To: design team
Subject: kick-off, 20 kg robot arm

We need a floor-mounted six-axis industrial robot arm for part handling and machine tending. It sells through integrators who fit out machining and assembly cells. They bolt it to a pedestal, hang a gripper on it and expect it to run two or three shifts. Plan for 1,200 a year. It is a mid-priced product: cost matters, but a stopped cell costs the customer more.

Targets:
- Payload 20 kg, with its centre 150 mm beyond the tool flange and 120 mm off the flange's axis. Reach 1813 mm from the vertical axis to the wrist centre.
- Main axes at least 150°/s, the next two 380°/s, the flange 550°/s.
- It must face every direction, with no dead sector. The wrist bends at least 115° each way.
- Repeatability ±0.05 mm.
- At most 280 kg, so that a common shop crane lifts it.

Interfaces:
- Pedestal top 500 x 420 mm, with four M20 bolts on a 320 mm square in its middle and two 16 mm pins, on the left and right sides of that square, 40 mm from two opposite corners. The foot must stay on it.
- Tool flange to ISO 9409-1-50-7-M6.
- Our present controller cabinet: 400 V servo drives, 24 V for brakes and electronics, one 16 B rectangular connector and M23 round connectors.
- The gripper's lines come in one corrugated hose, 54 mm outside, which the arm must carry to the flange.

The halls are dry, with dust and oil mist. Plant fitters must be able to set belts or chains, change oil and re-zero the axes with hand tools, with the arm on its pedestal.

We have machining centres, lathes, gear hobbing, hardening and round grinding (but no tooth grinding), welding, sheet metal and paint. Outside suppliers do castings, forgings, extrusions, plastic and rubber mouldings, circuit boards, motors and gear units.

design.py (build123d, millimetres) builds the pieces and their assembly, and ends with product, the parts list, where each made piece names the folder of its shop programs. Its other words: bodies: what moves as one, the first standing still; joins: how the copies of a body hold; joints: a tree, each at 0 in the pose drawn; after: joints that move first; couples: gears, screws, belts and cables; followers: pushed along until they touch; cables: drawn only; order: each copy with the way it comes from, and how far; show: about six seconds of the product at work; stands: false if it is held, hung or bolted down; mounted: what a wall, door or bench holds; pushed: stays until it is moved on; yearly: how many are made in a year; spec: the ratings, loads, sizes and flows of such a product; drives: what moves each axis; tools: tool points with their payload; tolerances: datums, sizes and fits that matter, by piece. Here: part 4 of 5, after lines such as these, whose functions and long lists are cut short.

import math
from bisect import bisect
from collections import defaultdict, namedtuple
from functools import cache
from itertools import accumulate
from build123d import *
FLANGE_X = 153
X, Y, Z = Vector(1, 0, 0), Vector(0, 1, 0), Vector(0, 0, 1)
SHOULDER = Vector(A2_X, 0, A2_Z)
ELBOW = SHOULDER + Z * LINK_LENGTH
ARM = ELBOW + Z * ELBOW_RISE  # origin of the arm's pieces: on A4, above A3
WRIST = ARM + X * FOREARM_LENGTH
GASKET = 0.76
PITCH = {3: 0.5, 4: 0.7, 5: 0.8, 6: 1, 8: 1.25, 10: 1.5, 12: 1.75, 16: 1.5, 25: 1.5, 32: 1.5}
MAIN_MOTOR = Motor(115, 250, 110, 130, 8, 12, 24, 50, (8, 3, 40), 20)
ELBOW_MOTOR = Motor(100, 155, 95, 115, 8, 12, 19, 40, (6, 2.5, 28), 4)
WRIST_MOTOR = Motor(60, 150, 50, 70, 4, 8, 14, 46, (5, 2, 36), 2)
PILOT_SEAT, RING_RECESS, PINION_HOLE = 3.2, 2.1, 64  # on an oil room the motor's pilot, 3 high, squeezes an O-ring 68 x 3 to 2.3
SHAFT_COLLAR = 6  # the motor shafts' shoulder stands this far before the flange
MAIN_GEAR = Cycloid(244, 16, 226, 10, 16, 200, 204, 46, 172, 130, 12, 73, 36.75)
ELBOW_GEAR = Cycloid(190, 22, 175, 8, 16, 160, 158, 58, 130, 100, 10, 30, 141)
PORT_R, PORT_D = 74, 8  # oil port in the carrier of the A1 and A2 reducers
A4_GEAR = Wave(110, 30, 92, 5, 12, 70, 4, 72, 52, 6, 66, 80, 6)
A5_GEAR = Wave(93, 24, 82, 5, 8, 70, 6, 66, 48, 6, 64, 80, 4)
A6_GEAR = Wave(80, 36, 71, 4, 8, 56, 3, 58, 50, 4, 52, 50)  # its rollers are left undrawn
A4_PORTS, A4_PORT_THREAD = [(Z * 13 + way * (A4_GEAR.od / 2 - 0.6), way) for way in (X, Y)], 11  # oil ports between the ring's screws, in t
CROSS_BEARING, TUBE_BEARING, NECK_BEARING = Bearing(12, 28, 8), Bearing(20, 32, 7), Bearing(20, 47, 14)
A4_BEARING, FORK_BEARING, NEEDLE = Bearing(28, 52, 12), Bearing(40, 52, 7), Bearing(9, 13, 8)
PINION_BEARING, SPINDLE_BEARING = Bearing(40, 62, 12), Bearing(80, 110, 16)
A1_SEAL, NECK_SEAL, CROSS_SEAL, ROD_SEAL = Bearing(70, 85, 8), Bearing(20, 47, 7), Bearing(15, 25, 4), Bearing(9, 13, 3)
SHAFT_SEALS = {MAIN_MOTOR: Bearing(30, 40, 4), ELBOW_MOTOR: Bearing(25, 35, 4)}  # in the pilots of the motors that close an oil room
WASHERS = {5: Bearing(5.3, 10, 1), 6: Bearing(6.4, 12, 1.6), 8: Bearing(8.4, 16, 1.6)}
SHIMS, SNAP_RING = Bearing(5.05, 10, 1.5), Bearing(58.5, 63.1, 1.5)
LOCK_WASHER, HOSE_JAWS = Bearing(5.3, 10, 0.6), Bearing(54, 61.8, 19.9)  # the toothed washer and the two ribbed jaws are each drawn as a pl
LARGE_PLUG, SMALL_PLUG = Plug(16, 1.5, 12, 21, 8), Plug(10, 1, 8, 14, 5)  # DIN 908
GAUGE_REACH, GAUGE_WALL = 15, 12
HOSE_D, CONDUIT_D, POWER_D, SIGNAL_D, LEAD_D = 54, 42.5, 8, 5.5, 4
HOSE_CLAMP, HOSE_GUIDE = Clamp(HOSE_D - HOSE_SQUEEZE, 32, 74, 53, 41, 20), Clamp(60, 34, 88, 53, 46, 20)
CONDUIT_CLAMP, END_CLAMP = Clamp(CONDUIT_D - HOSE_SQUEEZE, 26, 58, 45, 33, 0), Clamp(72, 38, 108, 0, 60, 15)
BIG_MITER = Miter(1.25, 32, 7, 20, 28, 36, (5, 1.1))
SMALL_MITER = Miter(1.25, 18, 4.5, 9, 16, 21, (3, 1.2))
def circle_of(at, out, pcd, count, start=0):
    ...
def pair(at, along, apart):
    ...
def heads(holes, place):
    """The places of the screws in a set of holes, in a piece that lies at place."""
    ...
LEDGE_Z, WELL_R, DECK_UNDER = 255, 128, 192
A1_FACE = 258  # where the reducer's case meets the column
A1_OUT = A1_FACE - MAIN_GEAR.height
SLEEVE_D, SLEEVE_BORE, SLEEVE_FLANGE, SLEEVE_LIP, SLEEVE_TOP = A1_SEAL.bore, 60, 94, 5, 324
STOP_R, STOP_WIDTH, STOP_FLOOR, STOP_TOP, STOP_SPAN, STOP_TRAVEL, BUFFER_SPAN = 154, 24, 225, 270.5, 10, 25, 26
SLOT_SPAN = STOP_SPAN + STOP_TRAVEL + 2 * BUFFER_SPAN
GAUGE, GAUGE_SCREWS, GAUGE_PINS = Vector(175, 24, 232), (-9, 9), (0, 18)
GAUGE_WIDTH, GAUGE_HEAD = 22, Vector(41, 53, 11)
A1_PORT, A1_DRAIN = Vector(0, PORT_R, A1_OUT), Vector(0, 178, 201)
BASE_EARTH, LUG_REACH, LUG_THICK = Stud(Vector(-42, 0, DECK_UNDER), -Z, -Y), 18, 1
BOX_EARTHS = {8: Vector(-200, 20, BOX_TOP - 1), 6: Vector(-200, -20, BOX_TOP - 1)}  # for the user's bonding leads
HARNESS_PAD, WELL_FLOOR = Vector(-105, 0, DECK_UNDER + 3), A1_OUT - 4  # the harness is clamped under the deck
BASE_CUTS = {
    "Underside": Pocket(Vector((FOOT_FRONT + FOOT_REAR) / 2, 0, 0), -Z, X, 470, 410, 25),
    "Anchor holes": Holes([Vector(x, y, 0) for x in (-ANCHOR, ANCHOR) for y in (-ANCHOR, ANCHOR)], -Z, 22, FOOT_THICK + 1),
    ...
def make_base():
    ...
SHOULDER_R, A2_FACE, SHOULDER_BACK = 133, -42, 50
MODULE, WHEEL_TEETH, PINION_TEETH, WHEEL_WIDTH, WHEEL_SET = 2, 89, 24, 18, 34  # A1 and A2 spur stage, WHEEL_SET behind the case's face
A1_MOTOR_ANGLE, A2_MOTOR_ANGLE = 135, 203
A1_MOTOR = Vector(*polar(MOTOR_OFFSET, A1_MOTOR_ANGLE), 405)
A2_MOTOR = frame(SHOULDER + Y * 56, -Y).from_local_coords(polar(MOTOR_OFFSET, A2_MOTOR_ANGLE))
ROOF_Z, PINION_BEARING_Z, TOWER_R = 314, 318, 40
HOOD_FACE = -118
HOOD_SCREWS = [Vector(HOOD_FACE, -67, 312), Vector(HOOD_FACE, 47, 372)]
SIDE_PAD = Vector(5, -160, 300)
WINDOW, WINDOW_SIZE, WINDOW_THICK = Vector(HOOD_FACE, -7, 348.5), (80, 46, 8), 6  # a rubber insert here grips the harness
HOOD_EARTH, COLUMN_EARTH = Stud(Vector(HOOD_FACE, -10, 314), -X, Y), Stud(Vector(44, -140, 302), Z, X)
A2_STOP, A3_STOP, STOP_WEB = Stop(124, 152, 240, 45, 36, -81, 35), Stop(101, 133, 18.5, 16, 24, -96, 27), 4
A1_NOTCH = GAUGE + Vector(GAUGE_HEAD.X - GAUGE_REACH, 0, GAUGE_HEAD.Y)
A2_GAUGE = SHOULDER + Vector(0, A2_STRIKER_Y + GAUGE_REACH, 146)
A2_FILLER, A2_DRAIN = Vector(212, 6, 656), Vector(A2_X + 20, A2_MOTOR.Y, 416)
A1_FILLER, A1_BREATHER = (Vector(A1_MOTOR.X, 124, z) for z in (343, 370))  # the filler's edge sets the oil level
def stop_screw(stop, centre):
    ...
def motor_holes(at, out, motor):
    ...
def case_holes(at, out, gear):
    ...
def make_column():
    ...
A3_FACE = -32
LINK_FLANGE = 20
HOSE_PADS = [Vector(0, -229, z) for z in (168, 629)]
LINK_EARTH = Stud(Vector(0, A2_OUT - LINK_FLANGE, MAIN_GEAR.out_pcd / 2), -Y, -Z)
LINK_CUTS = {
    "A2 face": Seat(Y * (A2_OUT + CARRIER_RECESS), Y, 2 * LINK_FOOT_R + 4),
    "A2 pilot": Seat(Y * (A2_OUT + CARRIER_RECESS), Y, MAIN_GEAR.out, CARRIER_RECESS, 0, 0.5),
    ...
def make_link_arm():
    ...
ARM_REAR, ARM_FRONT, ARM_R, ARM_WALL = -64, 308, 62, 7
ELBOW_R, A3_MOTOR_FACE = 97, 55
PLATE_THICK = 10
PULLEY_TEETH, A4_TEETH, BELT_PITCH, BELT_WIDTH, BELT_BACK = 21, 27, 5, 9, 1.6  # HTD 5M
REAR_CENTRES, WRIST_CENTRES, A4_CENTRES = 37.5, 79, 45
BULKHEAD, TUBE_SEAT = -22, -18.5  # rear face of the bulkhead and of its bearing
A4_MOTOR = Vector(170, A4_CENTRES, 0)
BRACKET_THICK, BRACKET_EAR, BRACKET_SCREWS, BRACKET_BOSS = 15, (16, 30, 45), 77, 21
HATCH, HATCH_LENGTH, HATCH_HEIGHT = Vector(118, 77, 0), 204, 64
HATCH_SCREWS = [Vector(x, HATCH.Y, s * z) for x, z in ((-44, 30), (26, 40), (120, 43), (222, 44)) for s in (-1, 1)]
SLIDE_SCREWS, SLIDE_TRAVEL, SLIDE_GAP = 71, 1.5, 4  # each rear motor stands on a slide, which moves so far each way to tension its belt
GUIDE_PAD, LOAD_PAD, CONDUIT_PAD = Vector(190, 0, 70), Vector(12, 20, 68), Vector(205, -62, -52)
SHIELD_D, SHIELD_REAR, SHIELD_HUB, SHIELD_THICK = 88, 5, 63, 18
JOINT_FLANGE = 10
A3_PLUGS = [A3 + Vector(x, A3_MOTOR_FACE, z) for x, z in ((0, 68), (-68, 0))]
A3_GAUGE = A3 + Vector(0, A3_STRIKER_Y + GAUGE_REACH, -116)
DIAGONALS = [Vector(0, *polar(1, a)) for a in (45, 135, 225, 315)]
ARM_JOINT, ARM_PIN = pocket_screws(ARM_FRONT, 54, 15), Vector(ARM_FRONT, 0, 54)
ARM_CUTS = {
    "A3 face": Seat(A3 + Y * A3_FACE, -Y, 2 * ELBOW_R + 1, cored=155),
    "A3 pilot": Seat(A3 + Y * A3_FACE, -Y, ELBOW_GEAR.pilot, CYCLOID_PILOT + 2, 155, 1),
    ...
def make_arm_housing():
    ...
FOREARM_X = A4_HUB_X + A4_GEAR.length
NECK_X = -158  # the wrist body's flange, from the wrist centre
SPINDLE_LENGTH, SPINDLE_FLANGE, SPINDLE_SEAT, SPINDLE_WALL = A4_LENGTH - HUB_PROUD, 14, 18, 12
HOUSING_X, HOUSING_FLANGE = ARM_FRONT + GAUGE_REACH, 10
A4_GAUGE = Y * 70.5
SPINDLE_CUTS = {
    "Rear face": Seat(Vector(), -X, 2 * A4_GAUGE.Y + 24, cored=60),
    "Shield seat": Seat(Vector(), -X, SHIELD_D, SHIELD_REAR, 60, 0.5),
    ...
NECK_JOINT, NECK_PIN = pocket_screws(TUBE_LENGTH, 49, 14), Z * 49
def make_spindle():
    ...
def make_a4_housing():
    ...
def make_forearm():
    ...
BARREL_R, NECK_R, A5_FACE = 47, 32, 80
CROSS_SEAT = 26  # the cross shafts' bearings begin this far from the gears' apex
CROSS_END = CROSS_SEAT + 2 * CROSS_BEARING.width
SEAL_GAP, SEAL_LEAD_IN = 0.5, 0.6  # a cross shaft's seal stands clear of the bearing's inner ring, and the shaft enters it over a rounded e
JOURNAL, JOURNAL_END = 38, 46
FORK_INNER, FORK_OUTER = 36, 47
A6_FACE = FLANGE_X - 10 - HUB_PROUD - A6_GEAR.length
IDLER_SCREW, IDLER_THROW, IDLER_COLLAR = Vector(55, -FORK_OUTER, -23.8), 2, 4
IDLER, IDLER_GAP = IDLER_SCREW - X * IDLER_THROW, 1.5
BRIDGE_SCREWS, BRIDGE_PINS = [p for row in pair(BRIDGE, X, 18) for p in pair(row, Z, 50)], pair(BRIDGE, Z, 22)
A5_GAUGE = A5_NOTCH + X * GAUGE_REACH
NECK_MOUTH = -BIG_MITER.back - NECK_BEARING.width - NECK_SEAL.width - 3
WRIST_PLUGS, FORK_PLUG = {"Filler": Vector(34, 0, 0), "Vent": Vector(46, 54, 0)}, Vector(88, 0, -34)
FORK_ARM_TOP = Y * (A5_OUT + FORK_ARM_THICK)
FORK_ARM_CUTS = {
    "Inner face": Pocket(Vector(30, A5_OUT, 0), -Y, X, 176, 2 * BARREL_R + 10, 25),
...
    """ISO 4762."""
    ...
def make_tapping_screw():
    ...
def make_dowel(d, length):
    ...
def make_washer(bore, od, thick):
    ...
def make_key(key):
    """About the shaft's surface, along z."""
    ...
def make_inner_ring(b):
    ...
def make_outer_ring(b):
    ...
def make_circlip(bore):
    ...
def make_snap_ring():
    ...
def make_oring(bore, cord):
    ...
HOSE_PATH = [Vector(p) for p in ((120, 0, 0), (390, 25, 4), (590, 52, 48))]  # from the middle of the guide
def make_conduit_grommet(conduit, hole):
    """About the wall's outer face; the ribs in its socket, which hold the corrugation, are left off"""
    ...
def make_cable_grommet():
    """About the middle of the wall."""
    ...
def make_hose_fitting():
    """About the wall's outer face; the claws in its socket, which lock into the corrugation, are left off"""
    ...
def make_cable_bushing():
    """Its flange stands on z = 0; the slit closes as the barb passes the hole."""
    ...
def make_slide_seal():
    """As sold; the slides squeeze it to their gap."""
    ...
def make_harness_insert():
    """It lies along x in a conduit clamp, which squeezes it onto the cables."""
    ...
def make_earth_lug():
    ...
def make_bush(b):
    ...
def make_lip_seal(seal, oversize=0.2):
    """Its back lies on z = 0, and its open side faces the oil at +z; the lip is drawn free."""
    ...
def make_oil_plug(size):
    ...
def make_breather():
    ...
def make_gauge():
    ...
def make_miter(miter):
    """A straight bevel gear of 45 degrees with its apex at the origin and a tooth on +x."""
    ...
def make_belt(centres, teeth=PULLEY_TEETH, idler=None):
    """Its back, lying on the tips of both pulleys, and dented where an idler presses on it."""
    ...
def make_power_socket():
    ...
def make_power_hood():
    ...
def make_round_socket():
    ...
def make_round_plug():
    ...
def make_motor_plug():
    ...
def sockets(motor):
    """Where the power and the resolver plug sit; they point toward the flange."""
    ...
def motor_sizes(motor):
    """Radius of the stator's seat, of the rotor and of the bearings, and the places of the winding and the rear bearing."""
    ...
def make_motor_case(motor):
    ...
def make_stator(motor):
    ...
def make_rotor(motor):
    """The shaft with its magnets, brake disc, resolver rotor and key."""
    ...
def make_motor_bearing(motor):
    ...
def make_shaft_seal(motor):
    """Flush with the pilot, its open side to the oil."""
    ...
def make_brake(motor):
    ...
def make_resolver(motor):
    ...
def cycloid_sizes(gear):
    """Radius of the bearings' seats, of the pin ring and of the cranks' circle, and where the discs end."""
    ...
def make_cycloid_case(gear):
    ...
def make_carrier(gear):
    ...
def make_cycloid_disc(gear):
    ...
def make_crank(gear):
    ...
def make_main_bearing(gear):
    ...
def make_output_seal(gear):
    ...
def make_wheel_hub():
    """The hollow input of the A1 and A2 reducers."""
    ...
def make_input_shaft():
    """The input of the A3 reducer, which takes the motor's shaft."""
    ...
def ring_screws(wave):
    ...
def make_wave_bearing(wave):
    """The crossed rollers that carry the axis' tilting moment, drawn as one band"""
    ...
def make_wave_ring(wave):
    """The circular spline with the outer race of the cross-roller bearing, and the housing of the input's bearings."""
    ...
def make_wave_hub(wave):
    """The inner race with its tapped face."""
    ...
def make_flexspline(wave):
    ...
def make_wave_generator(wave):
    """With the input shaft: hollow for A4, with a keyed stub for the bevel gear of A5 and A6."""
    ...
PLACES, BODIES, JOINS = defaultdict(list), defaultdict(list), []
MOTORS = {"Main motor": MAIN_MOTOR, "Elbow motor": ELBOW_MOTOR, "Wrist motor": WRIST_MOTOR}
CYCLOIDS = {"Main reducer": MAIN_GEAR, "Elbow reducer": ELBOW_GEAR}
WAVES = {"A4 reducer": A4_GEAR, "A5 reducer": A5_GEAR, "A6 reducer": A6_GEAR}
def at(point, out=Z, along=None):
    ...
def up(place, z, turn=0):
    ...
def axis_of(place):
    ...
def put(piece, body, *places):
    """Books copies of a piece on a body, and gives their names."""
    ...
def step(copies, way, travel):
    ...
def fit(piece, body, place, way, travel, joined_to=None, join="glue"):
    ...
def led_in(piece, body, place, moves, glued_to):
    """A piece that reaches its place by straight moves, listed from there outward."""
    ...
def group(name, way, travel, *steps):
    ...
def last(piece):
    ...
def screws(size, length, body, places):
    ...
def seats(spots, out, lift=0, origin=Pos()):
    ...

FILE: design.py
def pocketed_screws(size, length, body, origin, spots):
    """Three screws are laid into each pocket of a tube joint from the side, and driven forward."""
    places = seats(spots, -X, JOINT_FLANGE, origin)
    return [{"put": put(f"Screw M{size}x{length}", body, *places[3 * k:3 * k + 3]), "path": [tuple(X * (-length - 1)), tuple(way * 30)]} for k, way in enumerate(DIAGONALS)]


def dowels(body, seat, places):
    copies = put("Dowel 5x16", body, *places)
    JOINS.extend([copy, seat, "press"] for copy in copies)
    return step(copies, axis_of(places[0]), 18)


def bearing(name, inner, outer, place, way, travel, shaft, housing=None, joins=("press", "press")):
    """Without a housing its outer ring floats."""
    rings = put(f"Inner ring {name}", inner, place) + put(f"Outer ring {name}", outer, place)
    JOINS.extend([ring, seat, join] for ring, seat, join in zip(rings, (shaft, housing), joins) if seat)
    return step(rings, way, travel)


def washered(size, length, body, places):
    return [step(put(f"Washer M{size}", body, *places), axis_of(places[0]), 4), screws(size, length, body, [up(place, WASHERS[size].width) for place in places])]


def earth_stud(body, stud, origin=Pos()):
    place, out = origin * at(stud.at, stud.out, stud.out.cross(stud.toward)), stud.out
    return [fit("Earth lug", body, place, out, 4), fit("Toothed washer", body, up(place, LUG_THICK), out, 4), screws(5, 8, body, [up(place, LUG_THICK + LOCK_WASHER.width)])]


def zero_gauge(body, spot, out):
    return fit("Zero gauge", body, at(spot, out), out, 16)


def key(piece, body, shaft, seat):
    """A key in the seat of the shaft that lies at the given place."""
    return fit(piece, body, shaft * Pos(seat.at), Plane(shaft).x_dir, 6)


def motor(name, body, place, rotor_body, rotor):
    rear = motor_sizes(MOTORS[name])[4]
    seal = put(f"{name} seal", body, place) if MOTORS[name] in SHAFT_SEALS else []
    return step([*put(f"{name} case", body, place), *put(f"{name} stator", body, place), *put(f"{name} rotor", rotor_body, rotor), *put(f"{name} brake", body, place),
                 *put(f"{name} bearing", body, up(place, -12), up(place, rear - 12)), *put(f"{name} resolver", body, place), *seal], Z, 0)


def motor_screws(name, body, place):
    unit = MOTORS[name]
    return screws(unit.screw, {8: 25, 4: 16}[unit.screw], body, seats(motor_holes(Vector(), Z, unit), -Z, unit.flange, place))


def motor_plugs(name, body, place):
    return step(put("Motor plug", body, *(place * Pos(p) for p in sockets(MOTORS[name]))), axis_of(place), 10)


def cycloid(name, place, case, carrier, driver, turned_input):
    gear = CYCLOIDS[name]
    _, _, cranks, top = cycloid_sizes(gear)
    return step([*put(f"{name} case", case, place), *put(f"{name} carrier", carrier, place), *put(f"{name} input", driver, turned_input),
                 *put(f"{name} bearing", case, up(place, -14), up(place, top)), *put(f"{name} seal", case, place * at(Z * (top + 20), -Z)),
                 *put(f"{name} disc", carrier, up(place, -1.8), place * Pos(-2.4, 0, top / 2 - 0.8)),
                 *put(f"{name} crank", carrier, *(place * Pos(p) for p in circle_of(Vector(), Z, 2 * cranks, 3)))], Z, 0)


def wave(name, place, ring, hub, driver, turn=0):
    rollers = put(f"{name} crossed roller bearing", ring, place) if WAVES[name].roller else []
    return step([*put(f"{name} ring", ring, place), *put(f"{name} hub", hub, place), *rollers, *put(f"{name} flexspline", hub, place), *put(f"{name} generator", driver, up(place, 0, turn))], Z, 0)


def stretched(piece, body, place):
    return {"put": put(piece, body, place), "in_place": "opened"}


def motor_ring(body, place):
    return stretched("O-ring 68x3", body, up(place, (3 + PILOT_SEAT + RING_RECESS) / 2))


def main_reducer(axis, place, angle, case, carrier):
    """The A1 or A2 reducer with its wheel, which shows a tooth to the motor at the given angle."""
    body, out = f"{axis} wheel", axis_of(place)
    hub = up(place, 0, angle)
    wheel = hub * at(Z * -WHEEL_SET, -Z)
    return [*group(f"{axis} reducer", out, 90, cycloid("Main reducer", place, case, carrier, body, hub), fit("Gear wheel", body, wheel, -out, 20),
                   screws(6, 20, body, heads(WHEEL_CUTS["Screw holes"], wheel)), stretched("O-ring 195x3", case, up(place, -7)), stretched("O-ring 84x3", carrier, up(place, MAIN_GEAR.height - 1.15)),
                   stretched("O-ring 10x2", carrier, place * Pos(0, -PORT_R, MAIN_GEAR.height - 0.75))),
            screws(MAIN_GEAR.screw, 30, case, seats(case_holes(Vector(), Z, MAIN_GEAR), Z, MAIN_GEAR.flange, place))]


def main_motor(axis, place, centre):
    """The A1 or A2 motor with its pinion, which shows a gap to the wheel about centre."""
    body, out = f"{axis} rotor", axis_of(place)
    away = (place.position - centre).project_to_plane(Plane((0, 0, 0), z_dir=out))
    rotor = up(at(place.position, out, away), 0, 180 / PINION_TEETH)
    washer = up(rotor, SHAFT_COLLAR + PINION_SEAT)
    steps = [motor("Main motor", "column", place, body, rotor), fit(f"{axis} pinion", body, up(rotor, SHAFT_COLLAR), out, 50), fit("End washer", body, washer, out, 70), screws(8, 20, body, [up(washer, 3)])]
    if axis == "A1":
        seat = up(rotor, SHAFT_COLLAR + PINION_JOURNAL - PINION_BEARING.width)
        steps[1:2] = group("A1 pinion", out, 50, steps[1], bearing("6908", body, "column", seat, -out, 85, "A1 pinion-1"))
    return [motor_ring("column", place), *group(f"{axis} motor", -out, 140, *steps), motor_screws("Main motor", "column", place)]


def oil_plugs(body, out, *spots, piece="Oil plug"):
    return step(put(piece, body, *(at(spot, out) for spot in spots)), out, 14)


def buffer(axis, stop, body, centre):
    spot = stop_screw(stop, centre)
    place = at(spot + Y * (stop.height - STOP_WEB), -Y, X.rotate(Axis.Y, -stop.middle))
    return [fit(f"{axis} buffer", body, place, -Y, stop.height), *washered(6, 16, body, [up(place, stop.height)])]


def pulley_disc(body, place):
    disc = up(place, PULLEY_LENGTH)
    return [fit("Pulley disc", body, disc, axis_of(place), 4), screws(3, 8, body, [up(disc, PULLEY_DISC["thick"])])]

def cross_shaft(body, housing_body, housing, centre, *gear_path):
    """The seal is pressed in first. The shaft takes its bearings on the bench, and its gear from inside the housing; it shows a gap to the gear on x."""
    place = up(at(centre, -Y), 0, 180 / SMALL_MITER.teeth)
    shaft = fit("Cross shaft", body, place, Z, 0)
    return place, [fit("Lip seal 15x25", housing_body, at(centre - Y * (CROSS_SEAT - SEAL_GAP), Y), -Y, 40, housing, "press"),
                   *group(body, -Y, 60, shaft, *(bearing("6001", body, housing_body, up(place, CROSS_SEAT + k * CROSS_BEARING.width), -Y, 40, last("Cross shaft"), housing) for k in (0, 1)),
                          key("Key 3x3x10", body, place, CROSS_CUTS["Gear key seat"]), key("Key 3x3x10", body, place, CROSS_CUTS["Pulley key seat"])),
                   fit("Circlip 28", housing_body, up(place, CROSS_END), -Y, 24), led_in("Small mitre gear", body, place, gear_path, last("Cross shaft"))]


def belt(piece, body, centre, out, toward, travel):
    """An endless belt, slid on from the side."""
    return fit(piece, body, at(centre - out * (BELT_WIDTH / 2), out, toward), out, travel)


def clamp(name, size, body, place, length, *laid_in):
    return [fit(f"{name} saddle", body, place, axis_of(place), 10), *laid_in, fit(f"{name} cap", body, up(place, size.height), axis_of(place), 40),
            screws(6, length, body, seats(pair(Vector(), Y, size.screws), Z, size.height + LUG_HEIGHT, place))]


def wear_ring(centre, along):
    """Two halves screwed together round the hose; they ride with it as it slides, but stand on the arm"""
    near = at(centre, along.cross(Z), along)
    halves = near, near * Rot(180, 0, 0)
    steps = [fit("Wear ring half", "arm", half, axis_of(half), 40) for half in halves]
    return [*steps, *(fit("Tapping screw", "arm", half * Pos(0, -RING_SCREWS / 2, RING_LUG), axis_of(half), 15) for half in halves)]


A1_MOTOR_AT, A2_MOTOR_AT = at(A1_MOTOR, -Z, -X), at(A2_MOTOR, -Y, Z)
A3_MOTOR_AT, A4_MOTOR_AT = at(ELBOW + Y * A3_MOTOR_FACE, -Y), at(ARM + A4_MOTOR, X, -Z)
A5_MOTOR_AT, A6_MOTOR_AT = (at(ARM + Vector(ARM_REAR - PLATE_THICK, y, 0), X, -Y) for y in (REAR_CENTRES, -REAR_CENTRES))
LID_AT, BOARD_AT = at(LID_MIDDLE, -X, -Y), at(LID_MIDDLE, -X, -Y) * at(BOARD, -Z)
FLANGE = WRIST + X * FLANGE_X
ROD_AT = at(FLANGE + Vector(-COLLAR_BOSS / 2, 0, ROD_FOOT))
OUTLET = Vector(ROD_AT.position.X, HOLDER_REACH + 0.5, WRIST.Z + HOLDER_Z)
GUIDE = ARM + GUIDE_PAD + Z * HOSE_GUIDE.height
WEAR_RINGS = [(GUIDE + HOSE_PATH[leg] + (way := (HOSE_PATH[leg + 1] - HOSE_PATH[leg]).normalized()) * run, way) for leg, run in ((0, 67), (0, 137), (0, 223), (1, 88), (1, 182))]


def build_column():
    return [fit("Column", "column", Pos(), Z, 0), fit("Lip seal 70x85", "column", at(Z * (ROOF_Z + A1_SEAL.width), -Z), -Z, 70, "Column-1", "press"),
            *main_reducer("A1", at(Z * A1_FACE, -Z), -A1_MOTOR_ANGLE, "column", "base"), *main_reducer("A2", at(SHOULDER + Y * A2_FACE, -Y), A2_MOTOR_ANGLE, "column", "link"),
            *main_motor("A1", A1_MOTOR_AT, Vector()), *main_motor("A2", A2_MOTOR_AT, SHOULDER),
            oil_plugs("column", Z, A2_FILLER), oil_plugs("column", Y, A2_DRAIN, A1_FILLER), oil_plugs("column", Y, A1_BREATHER, piece="Breather"),
            *buffer("A2", A2_STOP, "column", SHOULDER), zero_gauge("column", A2_GAUGE, Y), *earth_stud("column", COLUMN_EARTH), *earth_stud("column", HOOD_EARTH)]


def build_base():
    buffers = [Rot(0, 0, 180 + s * (SLOT_SPAN - BUFFER_SPAN)) * Pos(STOP_R, 0, STOP_FLOOR) for s in (-1, 1)]
    return [fit("Base", "base", Pos(), Z, 0), oil_plugs("base", Y, A1_DRAIN), *(s for size, spot in BOX_EARTHS.items() for s in washered(size, 12, "base", [at(spot)])),
            fit("Cable bushing", "base", at(Z * DECK_UNDER, -Z), -Z, 20, "Base-1", "snap"), fit("Cable sleeve", "base", at(Z * (A1_OUT - SLEEVE_LIP)), Z, 70),
            fit("Cable bushing", "base", at(Z * SLEEVE_TOP), Z, 20, "Cable sleeve-1", "snap"), *(fit("A1 buffer", "base", place, Z, 50, "Base-1") for place in buffers),
            fit("Stop slider", "stop slider", Pos(-STOP_R, 0, STOP_FLOOR), Z, 50)]


def build_lid():
    power = LID_AT * Pos(POWER_PORT)
    return [fit("Connector lid", "base", LID_AT, Z, 0), fit("Resolver board", "base", BOARD_AT, X, 20),
            screws(3, 8, "base", seats([Vector(*p) for p in BOARD_HOLES], Z, BOARD_THICK, BOARD_AT)),
            step(put("Power socket", "base", power) + put("Power hood", "base", power), -X, 20), screws(4, 12, "base", seats(POWER_SCREWS, Z, 4, LID_AT)),
            step(put("Round socket", "base", *seats(ROUND_PORTS, Z, 0, LID_AT)), -X, 16), step(put("Round plug", "base", *seats(ROUND_PORTS, Z, 0, LID_AT)), -X, 16)]


def build_elbow():
    reducer, bracket = at(ELBOW + Y * A3_FACE, -Y), at(ARM + A4_MOTOR + X * BRACKET_THICK, -X)
    pulley = up(A4_MOTOR_AT, A4_SHAFT_REAR + PULLEY_FACE - PULLEY_LENGTH - A4_MOTOR.X)
    return [
        fit("Arm housing", "arm", Pos(ARM), Z, 0),
        *group("A3 reducer", -Y, 90, cycloid("Elbow reducer", reducer, "arm", "link", "A3 rotor", reducer), stretched("O-ring 155x3", "arm", up(reducer, -7))),
        screws(ELBOW_GEAR.screw, 35, "arm", seats(case_holes(Vector(), Z, ELBOW_GEAR), Z, ELBOW_GEAR.flange, reducer)),
        motor_ring("arm", A3_MOTOR_AT), {**motor("Elbow motor", "arm", A3_MOTOR_AT, "A3 rotor", A3_MOTOR_AT), "from": tuple(Y), "travel": 50}, motor_screws("Elbow motor", "arm", A3_MOTOR_AT),
        oil_plugs("arm", Y, *(ARM + p for p in A3_PLUGS)), *buffer("A3", A3_STOP, "arm", ELBOW), zero_gauge("arm", ARM + A3_GAUGE, Y),
        step(put("Shim pack", "arm", *seats(ARM_CUTS["Bracket threads"].spots, Y, 0, Pos(ARM))), Y, 20),
        *group("A4 motor", Y, 105, fit("Motor bracket", "arm", bracket, Z, 0), {**motor("Wrist motor", "arm", A4_MOTOR_AT, "A4 rotor", A4_MOTOR_AT), "from": tuple(-X), "travel": 50},
               motor_screws("Wrist motor", "arm", A4_MOTOR_AT), fit("A4 motor pulley", "A4 rotor", pulley, X, 40, last("Wrist motor rotor")),
               belt("A4 belt", "arm", ARM + X * (A4_SHAFT_REAR + PULLEY_FACE / 2), X, Y, 30)),
        screws(5, 20, "arm", heads(BRACKET_CUTS["Screw holes"], bracket)), dowels("arm", "Arm housing-1", seats([ARM_PIN], X, -8.5, Pos(ARM))),
    ]


def build_forearm():
    """The wrist is built first; everything behind it is then threaded onto its shafts. The A4 shaft takes its bearing on the bench, and slides into the reducer."""
    here, reducer, shaft = Pos(ARM + X * FOREARM_X), at(ARM + X * FOREARM_X, -X), at(ARM + X * A4_SHAFT_REAR, X)
    spindle, shield = Pos(ARM + X * ARM_FRONT), at(ARM + X * (ARM_FRONT - SHIELD_REAR), X)
    return [
        *build_wrist(), dowels("forearm", "Wrist body-1", seats([X * NECK_X + NECK_PIN], -X, -8.5, Pos(WRIST))),
        fit("Forearm", "forearm", here, -X, 780), *pocketed_screws(5, 20, "forearm", here, NECK_JOINT),
        bearing("6804", "A5 tube", "forearm", at(ARM + X * (TUBE_REAR + MIDDLE_SEAT), X), -X, 530, "A5 tube-1"),
        {**wave("A4 reducer", reducer, "forearm", "arm", "A4 shaft"), "from": tuple(-X), "travel": 530},
        *(fit("Small oil plug", "forearm", place, axis_of(place), 14) for place in [reducer * at(spot, way) for spot, way in A4_PORTS]),
        fit("A4 housing", "forearm", Pos(ARM + X * HOUSING_X), -X, 490), screws(5, 50, "forearm", [up(place, HOUSING_FLANGE) for place in heads(ring_screws(A4_GEAR), reducer)]),
        *group("A4 spindle", -X, 490, fit("A4 spindle", "arm", spindle, Z, 0),
               bearing("6916", "arm", "forearm", spindle * at(X * SPINDLE_SEAT, X), X, 100, "A4 spindle-1", "A4 housing-1", ("press", "glue"))),
        screws(A4_GEAR.hub_screw, 20, "arm", seats(SPINDLE_CUTS["Hub holes"].spots, -X, SPINDLE_WALL, spindle)), zero_gauge("arm", ARM + X * ARM_FRONT + A4_GAUGE, -X),
        *group("A4 shaft", -X, 510, fit("A4 shaft", "A4 shaft", shaft, Z, 0),
               *group("shield", -X, 140, fit("Bearing shield", "arm", shield, Z, 0), bearing("28x52", "A4 shaft", "arm", up(shield, SHIELD_LIP), X, 20, "A4 shaft-1", "Bearing shield-1"),
                      fit("Circlip 52", "arm", up(shield, SHIELD_LIP + A4_BEARING.width), X, 8)),
               key("Key 5x3x10", "A4 shaft", shaft, A4_SHAFT_CUTS["Front key seat"])),
        key("Key 5x3x10", "A4 shaft", shaft, A4_SHAFT_CUTS["Rear key seat"]), fit("A4 shaft pulley", "A4 shaft", at(ARM + X * (A4_SHAFT_REAR + PULLEY_LENGTH), -X), -X, 270, "A4 shaft-1"),
    ]


def bush(piece, place, way, travel, *inside):
    """A bush with its needle bearing, set into the A5 tube; inside: what is pressed into its far end, each with the place of its back."""
    first = fit(piece, "A5 tube", place, Z, 0, "A5 tube-1")
    needle = fit("Needle bearing", "A5 tube", place, -axis_of(place), 10, last(piece), "press")
    return group(last(piece), way, travel, first, needle, *(fit(part, "A5 tube", place * at(Z * z, -Z), axis_of(place), 14, last(piece), "press") for part, z in inside))


def build_shafts():
    """The A5 tube with the A6 rod inside it; both gears show a tooth to their mates."""
    tube, rod_at, apex = at(ARM + X * TUBE_REAR, X), at(ARM + X * ROD_REAR, X), at(WRIST, -X)
    inside, travel = (("Needle bearing", NEEDLE_SPAN + NEEDLE.width), ("Lip seal 9x13", END_BUSH_LONG)), END_BUSH_LONG + 4
    return [
        fit("A5 tube", "A5 tube", tube, Z, 0), *bush("Steady bush", up(tube, STEADY_BUSHES[0]), -X, 320), *bush("Steady bush", up(tube, STEADY_BUSHES[1]), X, 320),
        *bush("End bush", tube, -X, travel, *inside), *bush("End bush", tube * at(Z * TUBE_LONG, -Z), X, travel, *inside), fit("A6 rod", "A6 rod", rod_at, X, 910),
        bearing("6204", "A5 tube", "forearm", up(apex, BIG_MITER.back), X, 50, "A5 tube-1", "Wrist body-1"),
        fit("Thrust washer", "A6 rod", up(apex, SMALL_MITER.back), X, 20), key("Key 3x3x10", "A6 rod", rod_at, ROD_CUTS["Front key seat"]),
        key("Key 5x3x10", "A5 tube", tube, TUBE_CUTS["Front key seat"]), fit("Large mitre gear", "A5 tube", apex, X, 40, "A5 tube-1"), fit("Small mitre gear", "A6 rod", apex, X, 20, "A6 rod-1"),
    ]


def build_wrist():
    here, a5, a6 = Pos(WRIST), at(WRIST + Y * A5_FACE, Y), at(WRIST + X * A6_FACE, X)
    second, flange, cover, cap = WRIST + X * WRIST_CENTRES, at(FLANGE - X * FLANGE_THICK, X), at(WRIST - Y * FORK_OUTER, -Y), at(WRIST + FORK_ARM_TOP, Y)
    half_pitch = 180 / BIG_MITER.teeth
    shafts = group("shafts", -X, 170, *build_shafts())
    first_at, first = cross_shaft("first cross shaft", "forearm", "Wrist body-1", WRIST, Y * 110)
    steps = [fit("Wrist body", "forearm", here, Z, 0), oil_plugs("forearm", X, *(WRIST + p for p in WRIST_PLUGS.values()), piece="Small oil plug"), *first, *shafts,
             fit("Circlip 47", "forearm", at(WRIST - X * (BIG_MITER.back + NECK_BEARING.width), -X), -X, 900),
             fit("Lip seal 20x47", "forearm", at(WRIST + X * (NECK_MOUTH + 0.5), X), -X, 900, "Wrist body-1", "press")]
    steps += [*group("A5 reducer", Y, 80, wave("A5 reducer", a5, "forearm", "swing", "A5 input", half_pitch),
                     fit("Large mitre gear", "A5 input", up(a5, -A5_FACE, half_pitch), -Y, 25, "A5 reducer generator-1")),
              screws(5, 30, "forearm", heads(ring_screws(A5_GEAR), a5)), fit("Fork", "swing", here, -Y, 190),
              oil_plugs("swing", -Z, WRIST + FORK_PLUG, piece="Small oil plug"), zero_gauge("swing", WRIST + A5_GAUGE, X),
              bearing("6808", "forearm", "swing", at(WRIST - Y * JOURNAL, -Y), -Y, 30, "Wrist body-1", "Fork-1"),
              dowels("swing", "Fork-1", seats(BRIDGE_PINS, Y, -8.5, here)), fit("Fork arm", "swing", here, Y, 12),
              screws(6, 20, "swing", heads(FORK_ARM_CUTS["Hub holes"], here)), screws(8, 25, "swing", heads(FORK_ARM_CUTS["Bridge holes"], here)),
              fit("Bend cap", "swing", cap, Y, 12), screws(5, 16, "swing", heads(CAP_CUTS["Screw hole"], cap))]
    second_at, shaft = cross_shaft("second cross shaft", "swing", "Fork-1", second, Y * 13, X * 65)
    steps += [*shaft, *group("A6 reducer", X, 30, wave("A6 reducer", a6, "swing", "flange", "A6 input"), fit("Small mitre gear", "A6 input", at(second, X), -X, 16, "A6 reducer generator-1")),
              screws(4, 40, "swing", heads(ring_screws(A6_GEAR), a6)), fit("Tool flange", "flange", flange, X, 8), screws(4, 12, "flange", heads(FLANGE_CUTS["Screw holes"], flange))]
    pulleys = [("first cross shaft", up(first_at, CROSS_END)), ("second cross shaft", up(second_at, CROSS_END))]
    stud = at(WRIST + IDLER, -Y)
    return [*steps, *(fit("Shaft pulley", body, place, -Y, 22) for body, place in pulleys),
            belt("Wrist belt", "swing", WRIST - Y * (CROSS_END + PULLEY_LENGTH - PULLEY_FACE / 2), -Y, X, 14), *(s for body, place in pulleys for s in pulley_disc(body, place)),
            *group("idler", -Y, 20, fit("Idler stud", "swing", stud, Z, 0), bearing("6001", "swing", "idler", up(stud, IDLER_COLLAR), -Y, 10, "Idler stud-1")),
            screws(5, 20, "swing", [stud * Pos(IDLER_THROW, 0, STUD_LONG)]),
            fit("Belt cover", "swing", cover, -Y, 35), screws(4, 30, "swing", heads(BELT_COVER_CUTS["Screw holes"], cover))]


def build_rear_drives():
    """The belts go on first; each motor enters its belt with the slide pushed inward, and is then drawn outward."""
    tube, rod_at, rod_pulley = at(ARM + X * TUBE_REAR, X), at(ARM + X * ROD_REAR, X), at(ARM + X * (ROD_REAR + PULLEY_LENGTH), -X)
    steps = [bearing("6804", "A5 tube", "arm", at(ARM + X * TUBE_SEAT, X), -X, 55, "A5 tube-1", joins=("glue", None)),
             key("Key 5x3x10", "A5 tube", tube, TUBE_CUTS["Rear key seat"]), fit("Tube pulley", "A5 tube", at(ARM + X * (TUBE_REAR + PULLEY_LENGTH), -X), -X, 50, "A5 tube-1"),
             belt("Rear belt", "arm", ARM + X * (TUBE_REAR + PULLEY_FACE / 2), -X, Y, 45),
             fit("Thrust washer", "A6 rod", up(rod_pulley, -1), -X, 30), key("Key 3x3x10", "A6 rod", rod_at, ROD_CUTS["Rear key seat"]),
             fit("Shaft pulley", "A6 rod", rod_pulley, -X, 30, "A6 rod-1"), belt("Rear belt", "arm", ARM + X * (ROD_REAR + PULLEY_FACE / 2), -X, -Y, 20), *pulley_disc("A6 rod", rod_pulley)]
    for axis, place, teeth in (("A6", A6_MOTOR_AT, ROD_REAR), ("A5", A5_MOTOR_AT, TUBE_REAR)):
        body, pulley = f"{axis} rotor", up(place, teeth + PULLEY_FACE - PULLEY_LENGTH - ARM_REAR + PLATE_THICK)
        slide = at(place.position + X * PLATE_THICK, -X, Y * (place.position.Y / REAR_CENTRES))
        steps += [*group(f"{axis} motor", -X, 60, fit("Motor slide", "arm", slide, Z, 0), {**motor("Wrist motor", "arm", place, body, place), "from": tuple(-X), "travel": 50},
                         motor_screws("Wrist motor", "arm", place), fit("Motor pulley", body, pulley, X, 45, last("Wrist motor rotor"))),
                  *washered(5, 20, "arm", seats(pair(Vector(), Y, SLIDE_SCREWS), Z, PLATE_THICK, slide))]
    return [*steps, stretched("Slide seal", "arm", at(ARM + Vector(ARM_REAR, -SLIDE_GAP / 2, 0), -X, Y))]


def build_arm():
    cover = at(ARM + Y * HATCH.Y, Y)
    return [*build_elbow(), *group("forearm", X, 380, *build_forearm()), *pocketed_screws(6, 20, "arm", Pos(ARM), ARM_JOINT), *build_rear_drives(),
            fit("Hatch cover", "arm", cover, Y, 35), screws(5, 16, "arm", seats(HATCH_SCREWS, Y, HATCH_THICK, Pos(ARM))), stretched("Socket seal", "arm", cover)]


def build_hose_package():
    collar, holder, cap, outlet = at(FLANGE, -X, -Y), at(OUTLET - Vector(END_CLAMP.width / 2, OUTLET.Y, 0), X), at(OUTLET, Y, -X), at(OUTLET, X)
    return [
        *clamp("Conduit", CONDUIT_CLAMP, "column", at(SIDE_PAD), 70), *clamp("Conduit", CONDUIT_CLAMP, "arm", at(ARM + CONDUIT_PAD, -Z, Y), 70),
        *(s for pad in HOSE_PADS for s in clamp("Hose", HOSE_CLAMP, "link", at(SHOULDER + pad, -Y, Z), 80)),
        *clamp("Guide", HOSE_GUIDE, "arm", at(ARM + GUIDE_PAD), 80),
        fit("Flange collar", "flange", collar, X, 30), screws(4, 16, "flange", heads(COLLAR_CUTS["Screw seat"], collar)), fit("Holder rod", "flange", ROD_AT, Z, 15),
        fit("End holder", "flange", holder, Z, 100), screws(6, 25, "flange", heads(HOLDER_CUTS["Screw holes"], holder)),
        *group("outlet", Y, 45, fit("Hose outlet", "flange", outlet, Z, 0), fit("Hose jaws", "flange", up(outlet, JAW_SEAT - HOSE_JAWS.width), -X, 26),
               fit("Snap ring", "flange", outlet * at(OUTLET_GROOVE.at, -Z), -X, 8)),
        fit("End cap", "flange", cap, Y, 45), screws(6, 25, "flange", seats(pair(Vector(), Y, END_CLAMP.screws), Z, LUG_HEIGHT, cap)),
        *(s for ring in WEAR_RINGS for s in wear_ring(*ring)),
    ]


def build_hood():
    ports = (("Conduit", at(HOOD + CONDUIT_PORT, -Y)), ("Cable", at(HOOD + CABLE_PORT, Y, Z)))
    return [stretched("Window insert", "column", at(WINDOW + X * WINDOW_THICK, -X, -Y)), fit("Cable hood", "column", Pos(HOOD), -X, 20), screws(5, 16, "column", seats(HOOD_SCREWS, -X, HOOD_EAR)),
            fit("Hose fitting", "column", at(HOOD + HOSE_PORT, -Y), -Y, 14), *(stretched(f"{name} grommet", "column", place) for name, place in ports)]


HOOD, GAUGE_AT, HARNESS_AT = X * HOOD_FACE, at(GAUGE + Y * (GAUGE_WIDTH / 2), -Y), at(HARNESS_PAD, -Z, X)
# All screws are set with thread-locking compound, and the wrist's flanges and the metal covers with liquid sealant; neither is listed as a join
ORDER = [
    *build_base(), *group("column", Z, 130, *build_column()), screws(12, 40, "base", seats(BASE_CUTS["Carrier holes"].spots, -Z, A1_OUT - DECK_UNDER)), *earth_stud("base", BASE_EARTH),
    *clamp("Conduit", CONDUIT_CLAMP, "base", HARNESS_AT, 70, fit("Harness insert", "base", up(HARNESS_AT, CONDUIT_CLAMP.height), -Z, 30)),
    dowels("base", "Base-1", seats(BASE_CUTS["Gauge pin holes"].spots, X, -8.5)), fit("Gauge bracket", "base", GAUGE_AT, X, 20),
    screws(6, 20, "base", heads(GAUGE_CUTS["Screw holes"], GAUGE_AT)), zero_gauge("base", A1_NOTCH + X * GAUGE_REACH, X),
    fit("Link arm", "link", Pos(SHOULDER), -Y, 60), screws(12, 40, "link", seats(LINK_CUTS["A2 carrier holes"].spots, -Y, LINK_FLANGE, Pos(SHOULDER))), *earth_stud("link", LINK_EARTH, Pos(SHOULDER)),
    *group("arm", Y, 60, *build_arm()), screws(10, 40, "link", seats(LINK_CUTS["A3 carrier holes"].spots, -Y, LINK_FLANGE, Pos(SHOULDER))),
    *(motor_plugs("Main motor", "column", place) for place in (A1_MOTOR_AT, A2_MOTOR_AT)), motor_plugs("Elbow motor", "arm", A3_MOTOR_AT),
    *(motor_plugs("Wrist motor", "arm", place) for place in (A4_MOTOR_AT, A5_MOTOR_AT, A6_MOTOR_AT)),
    *build_hood(),
    fit("Lid gasket", "base", up(LID_AT, -GASKET), -X, 10), *group("lid", -X, 30, *build_lid()), screws(6, 35, "base", heads(LID_CUTS["Screw holes"], LID_AT)),
    *build_hose_package(),
]
JOINS += [["Flange collar-1", "Tool flange-1", "clamp"], ["End holder-1", "Holder rod-1", "clamp"], ["End cap-1", "Hose outlet-1", "clamp"], ["Socket seal-1", "Hatch cover-1", "press"],
          ["A4 reducer generator-1", "A4 shaft-1", "glue"], ["Conduit cap-1", "Harness insert-1", "clamp"], ["Window insert-1", "Column-1", "press"], ["Slide seal-1", "Motor slide-1", "glue"]]


def copies(piece, shape):
    return [place * shape for place in PLACES[piece]]


if __name__ == "__main__":
    assembly = Compound(children=[
        *copies("Base", make_base()),  # Base
        *copies("Cable sleeve", make_sleeve()),  # Cable sleeve
        *copies("Stop slider", make_stop_slider()),  # Stop slider
        *copies("A1 buffer", make_a1_buffer()),  # A1 buffer
        *copies("A2 buffer", make_a2_buffer()),  # A2 buffer
        *copies("A3 buffer", make_a3_buffer()),  # A3 buffer
        *copies("Gauge bracket", make_gauge_bracket()),  # Gauge bracket
        *copies("Connector lid", make_lid()),  # Connector lid
        *copies("Lid gasket", make_lid_gasket()),  # Lid gasket
        *copies("Resolver board", make_board()),  # Resolver board
        *copies("Column", make_column()),  # Column
        *copies("Cable hood", make_hood()),  # Cable hood
        *copies("Window insert", make_window_insert()),  # Window insert
        *copies("Gear wheel", make_wheel()),  # Gear wheel
        *copies("A1 pinion", make_a1_pinion()),  # A1 pinion
        *copies("A2 pinion", make_a2_pinion()),  # A2 pinion
        *copies("Link arm", make_link_arm()),  # Link arm
        *copies("Arm housing", make_arm_housing()),  # Arm housing
        *copies("Hatch cover", make_hatch_cover()),  # Hatch cover
        *copies("Socket seal", make_socket_seal()),  # Socket seal
        *copies("Motor bracket", make_motor_bracket()),  # Motor bracket
        *copies("Motor slide", make_motor_slide()),  # Motor slide
        *copies("A4 motor pulley", make_a4_motor_pulley()),  # A4 motor pulley
        *copies("A4 shaft pulley", make_a4_shaft_pulley()),  # A4 shaft pulley
        *copies("A4 shaft", make_a4_shaft()),  # A4 shaft
        *copies("Bearing shield", make_shield()),  # Bearing shield
        *copies("A4 spindle", make_spindle()),  # A4 spindle
        *copies("A4 housing", make_a4_housing()),  # A4 housing
        *copies("Forearm", make_forearm()),  # Forearm
        *copies("A5 tube", make_tube_shaft()),  # A5 tube
        *copies("A6 rod", make_rod_shaft()),  # A6 rod
        *copies("Steady bush", make_steady_bush()),  # Steady bush
        *copies("End bush", make_end_bush()),  # End bush
        *copies("Motor pulley", make_motor_pulley()),  # Motor pulley
        *copies("Tube pulley", make_tube_pulley()),  # Tube pulley
        *copies("Shaft pulley", make_shaft_pulley()),  # Shaft pulley
        *copies("Pulley disc", make_pulley_disc()),  # Pulley disc
        *copies("Idler stud", make_idler_stud()),  # Idler stud
        *copies("Wrist body", make_wrist_body()),  # Wrist body
        *copies("Cross shaft", make_cross_shaft()),  # Cross shaft
        *copies("Fork", make_fork()),  # Fork
        *copies("Fork arm", make_fork_arm()),  # Fork arm
        *copies("Belt cover", make_belt_cover()),  # Belt cover
        *copies("Bend cap", make_bend_cap()),  # Bend cap
        *copies("Tool flange", make_tool_flange()),  # Tool flange
        *copies("Flange collar", make_collar()),  # Flange collar
        *copies("Holder rod", make_holder_rod()),  # Holder rod

        *copies("End holder", make_end_holder()),  # End holder
        *copies("End cap", make_end_cap()),  # End cap
        *copies("Hose outlet", make_outlet()),  # Hose outlet
        *copies("Hose saddle", make_hose_saddle()),  # Hose saddle
        *copies("Hose cap", make_hose_cap()),  # Hose cap
        *copies("Guide saddle", make_guide_saddle()),  # Guide saddle
        *copies("Guide cap", make_guide_cap()),  # Guide cap
        *copies("Conduit saddle", make_conduit_saddle()),  # Conduit saddle
        *copies("Conduit cap", make_conduit_cap()),  # Conduit cap
        *copies("Wear ring half", make_ring_half()),  # Wear ring half
        *copies("Main motor case", make_motor_case(MAIN_MOTOR)),  # Main motor case
        *copies("Main motor stator", make_stator(MAIN_MOTOR)),  # Main motor stator
        *copies("Main motor rotor", make_rotor(MAIN_MOTOR)),  # Main motor rotor
        *copies("Main motor bearing", make_motor_bearing(MAIN_MOTOR)),  # Main motor bearing
        *copies("Main motor brake", make_brake(MAIN_MOTOR)),  # Main motor brake
        *copies("Main motor resolver", make_resolver(MAIN_MOTOR)),  # Main motor resolver
        *copies("Main motor seal", make_shaft_seal(MAIN_MOTOR)),  # Main motor seal
        *copies("Elbow motor case", make_motor_case(ELBOW_MOTOR)),  # Elbow motor case
        *copies("Elbow motor stator", make_stator(ELBOW_MOTOR)),  # Elbow motor stator
        *copies("Elbow motor rotor", make_rotor(ELBOW_MOTOR)),  # Elbow motor rotor
        *copies("Elbow motor bearing", make_motor_bearing(ELBOW_MOTOR)),  # Elbow motor bearing
        *copies("Elbow motor brake", make_brake(ELBOW_MOTOR)),  # Elbow motor brake
        *copies("Elbow motor resolver", make_resolver(ELBOW_MOTOR)),  # Elbow motor resolver
        *copies("Elbow motor seal", make_shaft_seal(ELBOW_MOTOR)),  # Elbow motor seal
        *copies("Wrist motor case", make_motor_case(WRIST_MOTOR)),  # Wrist motor case
        *copies("Wrist motor stator", make_stator(WRIST_MOTOR)),  # Wrist motor stator
        *copies("Wrist motor rotor", make_rotor(WRIST_MOTOR)),  # Wrist motor rotor
        *copies("Wrist motor bearing", make_motor_bearing(WRIST_MOTOR)),  # Wrist motor bearing
        *copies("Wrist motor brake", make_brake(WRIST_MOTOR)),  # Wrist motor brake
        *copies("Wrist motor resolver", make_resolver(WRIST_MOTOR)),  # Wrist motor resolver
        *copies("Main reducer case", make_cycloid_case(MAIN_GEAR)),  # Main reducer case
        *copies("Main reducer carrier", make_carrier(MAIN_GEAR)),  # Main reducer carrier
        *copies("Main reducer disc", make_cycloid_disc(MAIN_GEAR)),  # Main reducer disc
        *copies("Main reducer crank", make_crank(MAIN_GEAR)),  # Main reducer crank
        *copies("Main reducer bearing", make_main_bearing(MAIN_GEAR)),  # Main reducer bearing
        *copies("Main reducer seal", make_output_seal(MAIN_GEAR)),  # Main reducer seal
        *copies("Main reducer input", make_wheel_hub()),  # Main reducer input
        *copies("Elbow reducer case", make_cycloid_case(ELBOW_GEAR)),  # Elbow reducer case
        *copies("Elbow reducer carrier", make_carrier(ELBOW_GEAR)),  # Elbow reducer carrier
        *copies("Elbow reducer disc", make_cycloid_disc(ELBOW_GEAR)),  # Elbow reducer disc
        *copies("Elbow reducer crank", make_crank(ELBOW_GEAR)),  # Elbow reducer crank
        *copies("Elbow reducer bearing", make_main_bearing(ELBOW_GEAR)),  # Elbow reducer bearing
        *copies("Elbow reducer seal", make_output_seal(ELBOW_GEAR)),  # Elbow reducer seal
        *copies("Elbow reducer input", make_input_shaft()),  # Elbow reducer input
        *copies("A4 reducer ring", make_wave_ring(A4_GEAR)),  # A4 reducer ring
        *copies("A4 reducer hub", make_wave_hub(A4_GEAR)),  # A4 reducer hub
        *copies("A4 reducer crossed roller bearing", make_wave_bearing(A4_GEAR)),  # A4 reducer crossed roller bearing
        *copies("A4 reducer flexspline", make_flexspline(A4_GEAR)),  # A4 reducer flexspline
        *copies("A4 reducer generator", make_wave_generator(A4_GEAR)),  # A4 reducer generator
        *copies("A5 reducer ring", make_wave_ring(A5_GEAR)),  # A5 reducer ring
        *copies("A5 reducer hub", make_wave_hub(A5_GEAR)),  # A5 reducer hub
        *copies("A5 reducer crossed roller bearing", make_wave_bearing(A5_GEAR)),  # A5 reducer crossed roller bearing
        *copies("A5 reducer flexspline", make_flexspline(A5_GEAR)),  # A5 reducer flexspline
        *copies("A5 reducer generator", make_wave_generator(A5_GEAR)),  # A5 reducer generator
        *copies("A6 reducer ring", make_wave_ring(A6_GEAR)),  # A6 reducer ring
        *copies("A6 reducer hub", make_wave_hub(A6_GEAR)),  # A6 reducer hub
        *copies("A6 reducer flexspline", make_flexspline(A6_GEAR)),  # A6 reducer flexspline
        *copies("A6 reducer generator", make_wave_generator(A6_GEAR)),  # A6 reducer generator
        *copies("Inner ring 6001", make_inner_ring(CROSS_BEARING)),  # Inner ring 6001
        *copies("Outer ring 6001", make_outer_ring(CROSS_BEARING)),  # Outer ring 6001
        *copies("Inner ring 6804", make_inner_ring(TUBE_BEARING)),  # Inner ring 6804
        *copies("Outer ring 6804", make_outer_ring(TUBE_BEARING)),  # Outer ring 6804
        *copies("Inner ring 6204", make_inner_ring(NECK_BEARING)),  # Inner ring 6204
        *copies("Outer ring 6204", make_outer_ring(NECK_BEARING)),  # Outer ring 6204
        *copies("Inner ring 28x52", make_inner_ring(A4_BEARING)),  # Inner ring 28x52
        *copies("Outer ring 28x52", make_outer_ring(A4_BEARING)),  # Outer ring 28x52
        *copies("Inner ring 6808", make_inner_ring(FORK_BEARING)),  # Inner ring 6808
        *copies("Outer ring 6808", make_outer_ring(FORK_BEARING)),  # Outer ring 6808
        *copies("Inner ring 6908", make_inner_ring(PINION_BEARING)),  # Inner ring 6908
        *copies("Outer ring 6908", make_outer_ring(PINION_BEARING)),  # Outer ring 6908
        *copies("Inner ring 6916", make_inner_ring(SPINDLE_BEARING)),  # Inner ring 6916
        *copies("Outer ring 6916", make_outer_ring(SPINDLE_BEARING)),  # Outer ring 6916
        *copies("Needle bearing", make_bush(NEEDLE)),  # Needle bearing
        *copies("Thrust washer", make_washer(9.1, 16, 1)),  # Thrust washer
        *copies("End washer", make_washer(8.4, 30, 3)),  # End washer
        *copies("Large mitre gear", make_miter(BIG_MITER)),  # Large mitre gear
        *copies("Small mitre gear", make_miter(SMALL_MITER)),  # Small mitre gear
        *copies("Rear belt", make_belt(REAR_CENTRES)),  # Rear belt
        *copies("Wrist belt", make_belt(WRIST_CENTRES, idler=(IDLER.X, IDLER.Z))),  # Wrist belt
        *copies("A4 belt", make_belt(A4_CENTRES, A4_TEETH)),  # A4 belt
        *copies("Circlip 28", make_circlip(28)),  # Circlip 28
        *copies("Circlip 47", make_circlip(47)),  # Circlip 47
        *copies("Circlip 52", make_circlip(52)),  # Circlip 52
        *copies("Key 3x3x10", make_key(SMALL_KEY)),  # Key 3x3x10
        *copies("Key 5x3x10", make_key(LOW_KEY)),  # Key 5x3x10
        *copies("Dowel 5x16", make_dowel(5, 16)),  # Dowel 5x16
        *copies("O-ring 84x3", make_oring(84, 3)),  # O-ring 84x3
        *copies("O-ring 155x3", make_oring(155, 3)),  # O-ring 155x3
        *copies("O-ring 195x3", make_oring(195, 3)),  # O-ring 195x3
        *copies("Hose fitting", make_hose_fitting()),  # Hose fitting
        *copies("Cable bushing", make_cable_bushing()),  # Cable bushing
        *copies("Slide seal", make_slide_seal()),  # Slide seal
        *copies("Conduit grommet", make_conduit_grommet(CONDUIT_D, CONDUIT_HOLE)),  # Conduit grommet
        *copies("Cable grommet", make_cable_grommet()),  # Cable grommet
        *copies("Harness insert", make_harness_insert()),  # Harness insert
        *copies("Hose jaws", make_bush(HOSE_JAWS)),  # Hose jaws
        *copies("Snap ring", make_snap_ring()),  # Snap ring
        *copies("O-ring 68x3", make_oring(68, 3)),  # O-ring 68x3
        *copies("O-ring 10x2", make_oring(10, 2)),  # O-ring 10x2
        *copies("Toothed washer", make_bush(LOCK_WASHER)),  # Toothed washer
        *copies("Washer M5", make_bush(WASHERS[5])),  # Washer M5
        *copies("Washer M6", make_bush(WASHERS[6])),  # Washer M6
        *copies("Washer M8", make_bush(WASHERS[8])),  # Washer M8
        *copies("Shim pack", make_bush(SHIMS)),  # Shim pack
        *copies("Earth lug", make_earth_lug()),  # Earth lug
        *copies("Screw M5x8", make_screw(5, 8)),  # Screw M5x8
        *copies("Lip seal 70x85", make_lip_seal(A1_SEAL)),  # Lip seal 70x85
        *copies("Lip seal 20x47", make_lip_seal(NECK_SEAL)),  # Lip seal 20x47
        *copies("Lip seal 15x25", make_lip_seal(CROSS_SEAL)),  # Lip seal 15x25
        *copies("Lip seal 9x13", make_lip_seal(ROD_SEAL, 0.1)),  # Lip seal 9x13
        *copies("Oil plug", make_oil_plug(LARGE_PLUG)),  # Oil plug
        *copies("Small oil plug", make_oil_plug(SMALL_PLUG)),  # Small oil plug
        *copies("Breather", make_breather()),  # Breather
        *copies("Zero gauge", make_gauge()),  # Zero gauge
        *copies("Power socket", make_power_socket()),  # Power socket
        *copies("Power hood", make_power_hood()),  # Power hood
        *copies("Round socket", make_round_socket()),  # Round socket
        *copies("Round plug", make_round_plug()),  # Round plug
        *copies("Motor plug", make_motor_plug()),  # Motor plug
        *copies("Tapping screw", make_tapping_screw()),  # Tapping screw
        *copies("Screw M3x8", make_screw(3, 8)),  # Screw M3x8
        *copies("Screw M4x12", make_screw(4, 12)),  # Screw M4x12
        *copies("Screw M4x16", make_screw(4, 16)),  # Screw M4x16
        *copies("Screw M4x30", make_screw(4, 30)),  # Screw M4x30
        *copies("Screw M4x40", make_screw(4, 40)),  # Screw M4x40
        *copies("Screw M5x16", make_screw(5, 16)),  # Screw M5x16
        *copies("Screw M5x20", make_screw(5, 20)),  # Screw M5x20
        *copies("Screw M5x30", make_screw(5, 30)),  # Screw M5x30
        *copies("Screw M5x50", make_screw(5, 50)),  # Screw M5x50
        *copies("Screw M6x12", make_screw(6, 12)),  # Screw M6x12
        *copies("Screw M6x16", make_screw(6, 16)),  # Screw M6x16
        *copies("Screw M6x20", make_screw(6, 20)),  # Screw M6x20
        *copies("Screw M6x25", make_screw(6, 25)),  # Screw M6x25
        *copies("Screw M6x35", make_screw(6, 35)),  # Screw M6x35
        *copies("Screw M6x70", make_screw(6, 70)),  # Screw M6x70
        *copies("Screw M6x80", make_screw(6, 80)),  # Screw M6x80
        *copies("Screw M8x12", make_screw(8, 12)),  # Screw M8x12
        *copies("Screw M8x20", make_screw(8, 20)),  # Screw M8x20
        *copies("Screw M8x25", make_screw(8, 25)),  # Screw M8x25
        *copies("Screw M8x35", make_screw(8, 35)),  # Screw M8x35
        *copies("Screw M10x30", make_screw(10, 30)),  # Screw M10x30
        *copies("Screw M10x40", make_screw(10, 40)),  # Screw M10x40
        *copies("Screw M12x40", make_screw(12, 40)),  # Screw M12x40
    ])


# ---------------------------------------------------------------- What the pieces are
ORANGE, GREY, DARK, BLACK = "#f5871f paint", "#5a5a5c paint", "#48484a plastic", "blackened steel"
IRON, CAST, WROUGHT, ALLOY, CASE, NYLON = "ductile iron", "aluminium A356", "aluminium 6061-T6", "alloy steel 42CrMo4", "case-hardening steel 16MnCr5", "PA6-GF30"
MADE = {
    (IRON, GREY): ["Base"],
    (IRON, ORANGE): ["Column", "Link arm"],
    (CAST, ORANGE): ["Arm housing", "A4 spindle", "A4 housing", "Forearm", "Wrist body", "Fork", "Fork arm", "Belt cover", "Bend cap"],
    (CAST, GREY): ["Connector lid", "Cable hood"],
    (WROUGHT, ORANGE): ["Hatch cover", "Motor slide"],
    (WROUGHT, "#77787a paint"): ["Gauge bracket", "Flange collar"],
    (WROUGHT, "#48484a paint"): ["Holder rod", "End holder", "Hose outlet"],
    (WROUGHT, "aluminium"): ["Motor bracket", "Bearing shield", "Motor pulley", "Tube pulley", "Shaft pulley", "A4 motor pulley", "A4 shaft pulley", "Pulley disc"],
    (CASE, "steel"): ["Gear wheel", "A1 pinion", "A2 pinion"],
    ("hardened shaft steel", "steel"): ["A6 rod"],
    (ALLOY, "steel"): ["A4 shaft", "A5 tube", "Cross shaft", "Stop slider", "Tool flange"],
    ("steel C45", "steel"): ["Cable sleeve", "Steady bush", "End bush", "Idler stud"],
    (NYLON, DARK): ["Hose saddle", "Hose cap", "Guide saddle", "Guide cap", "Conduit saddle", "Conduit cap", "End cap", "Wear ring half"],
    ("rubber NBR", "black rubber"): ["Lid gasket", "Socket seal", "Window insert", "A1 buffer", "A2 buffer", "A3 buffer"],
    ("FR4", "green"): ["Resolver board"],
}


def bought(name, finish, material, grams, **more):
    return {"bought": name, "finish": finish, "material": material, "grams": grams, **more}


def threads(d, spots, z0, z1, male=False, pitch=None):
    return [{"male": male, "d": d, "pitch": pitch or PITCH[d], "from": (p.X, p.Y, z0), "to": (p.X, p.Y, z1)} for p in spots]


def unit(piece, name, finish, rubber="NBR", **grams):
    """The parts of one bought unit; the first is the one that is seen."""
    return {f"{piece} {part.replace('_', ' ')}": bought(name, {"stator": "copper", "seal": "black rubber"}.get(part, "steel" if k else finish), f"rubber {rubber}" if part == "seal" else "steel", g, flexible=part == "seal")
            for k, (part, g) in enumerate(grams.items())}


MOTOR_GREY, REDUCER_GREY, HOSE_GREY, EARTH_GREEN = "#77787a paint", "#6e6e70 paint", "#4f4f51 plastic", "#9acd32 plastic"
PIECES = {
    **{name: {"folder": name.lower().replace(" ", "_"), "material": material, "finish": finish} for (material, finish), names in MADE.items() for name in names},
    **unit("Main motor", "AC servo motor 400 V 3.2 kW 10.5 Nm 5000 rpm with 24 V brake, resolver, thermal sensor and shaft seal", MOTOR_GREY, "FKM", case=2300, stator=5200, rotor=2700, bearing=200, brake=1300, resolver=200, seal=4),
    **unit("Elbow motor", "AC servo motor 400 V 1.5 kW 3.6 Nm 5000 rpm with 24 V brake, resolver, thermal sensor and shaft seal", MOTOR_GREY, "FKM", case=1100, stator=2000, rotor=1100, bearing=130, brake=700, resolver=180, seal=3),
    **unit("Wrist motor", "AC servo motor 400 V 0.6 kW 1.9 Nm 6000 rpm with 24 V brake, resolver and thermal sensor", MOTOR_GREY, case=450, stator=680, rotor=400, bearing=35, brake=220, resolver=90),
    **unit("Main reducer", "hollow cycloidal reducer 244 of the 120 C class, ratio 36.75, 1176 Nm rated, 2940 Nm peak, 3920 Nm tilting", REDUCER_GREY, case=4700, carrier=5100, input=700, disc=1700, crank=120, bearing=520, seal=50),
    **unit("Elbow reducer", "cycloidal reducer 190, ratio 141", REDUCER_GREY, case=3400, carrier=3300, input=480, disc=1400, crank=150, bearing=380, seal=40),
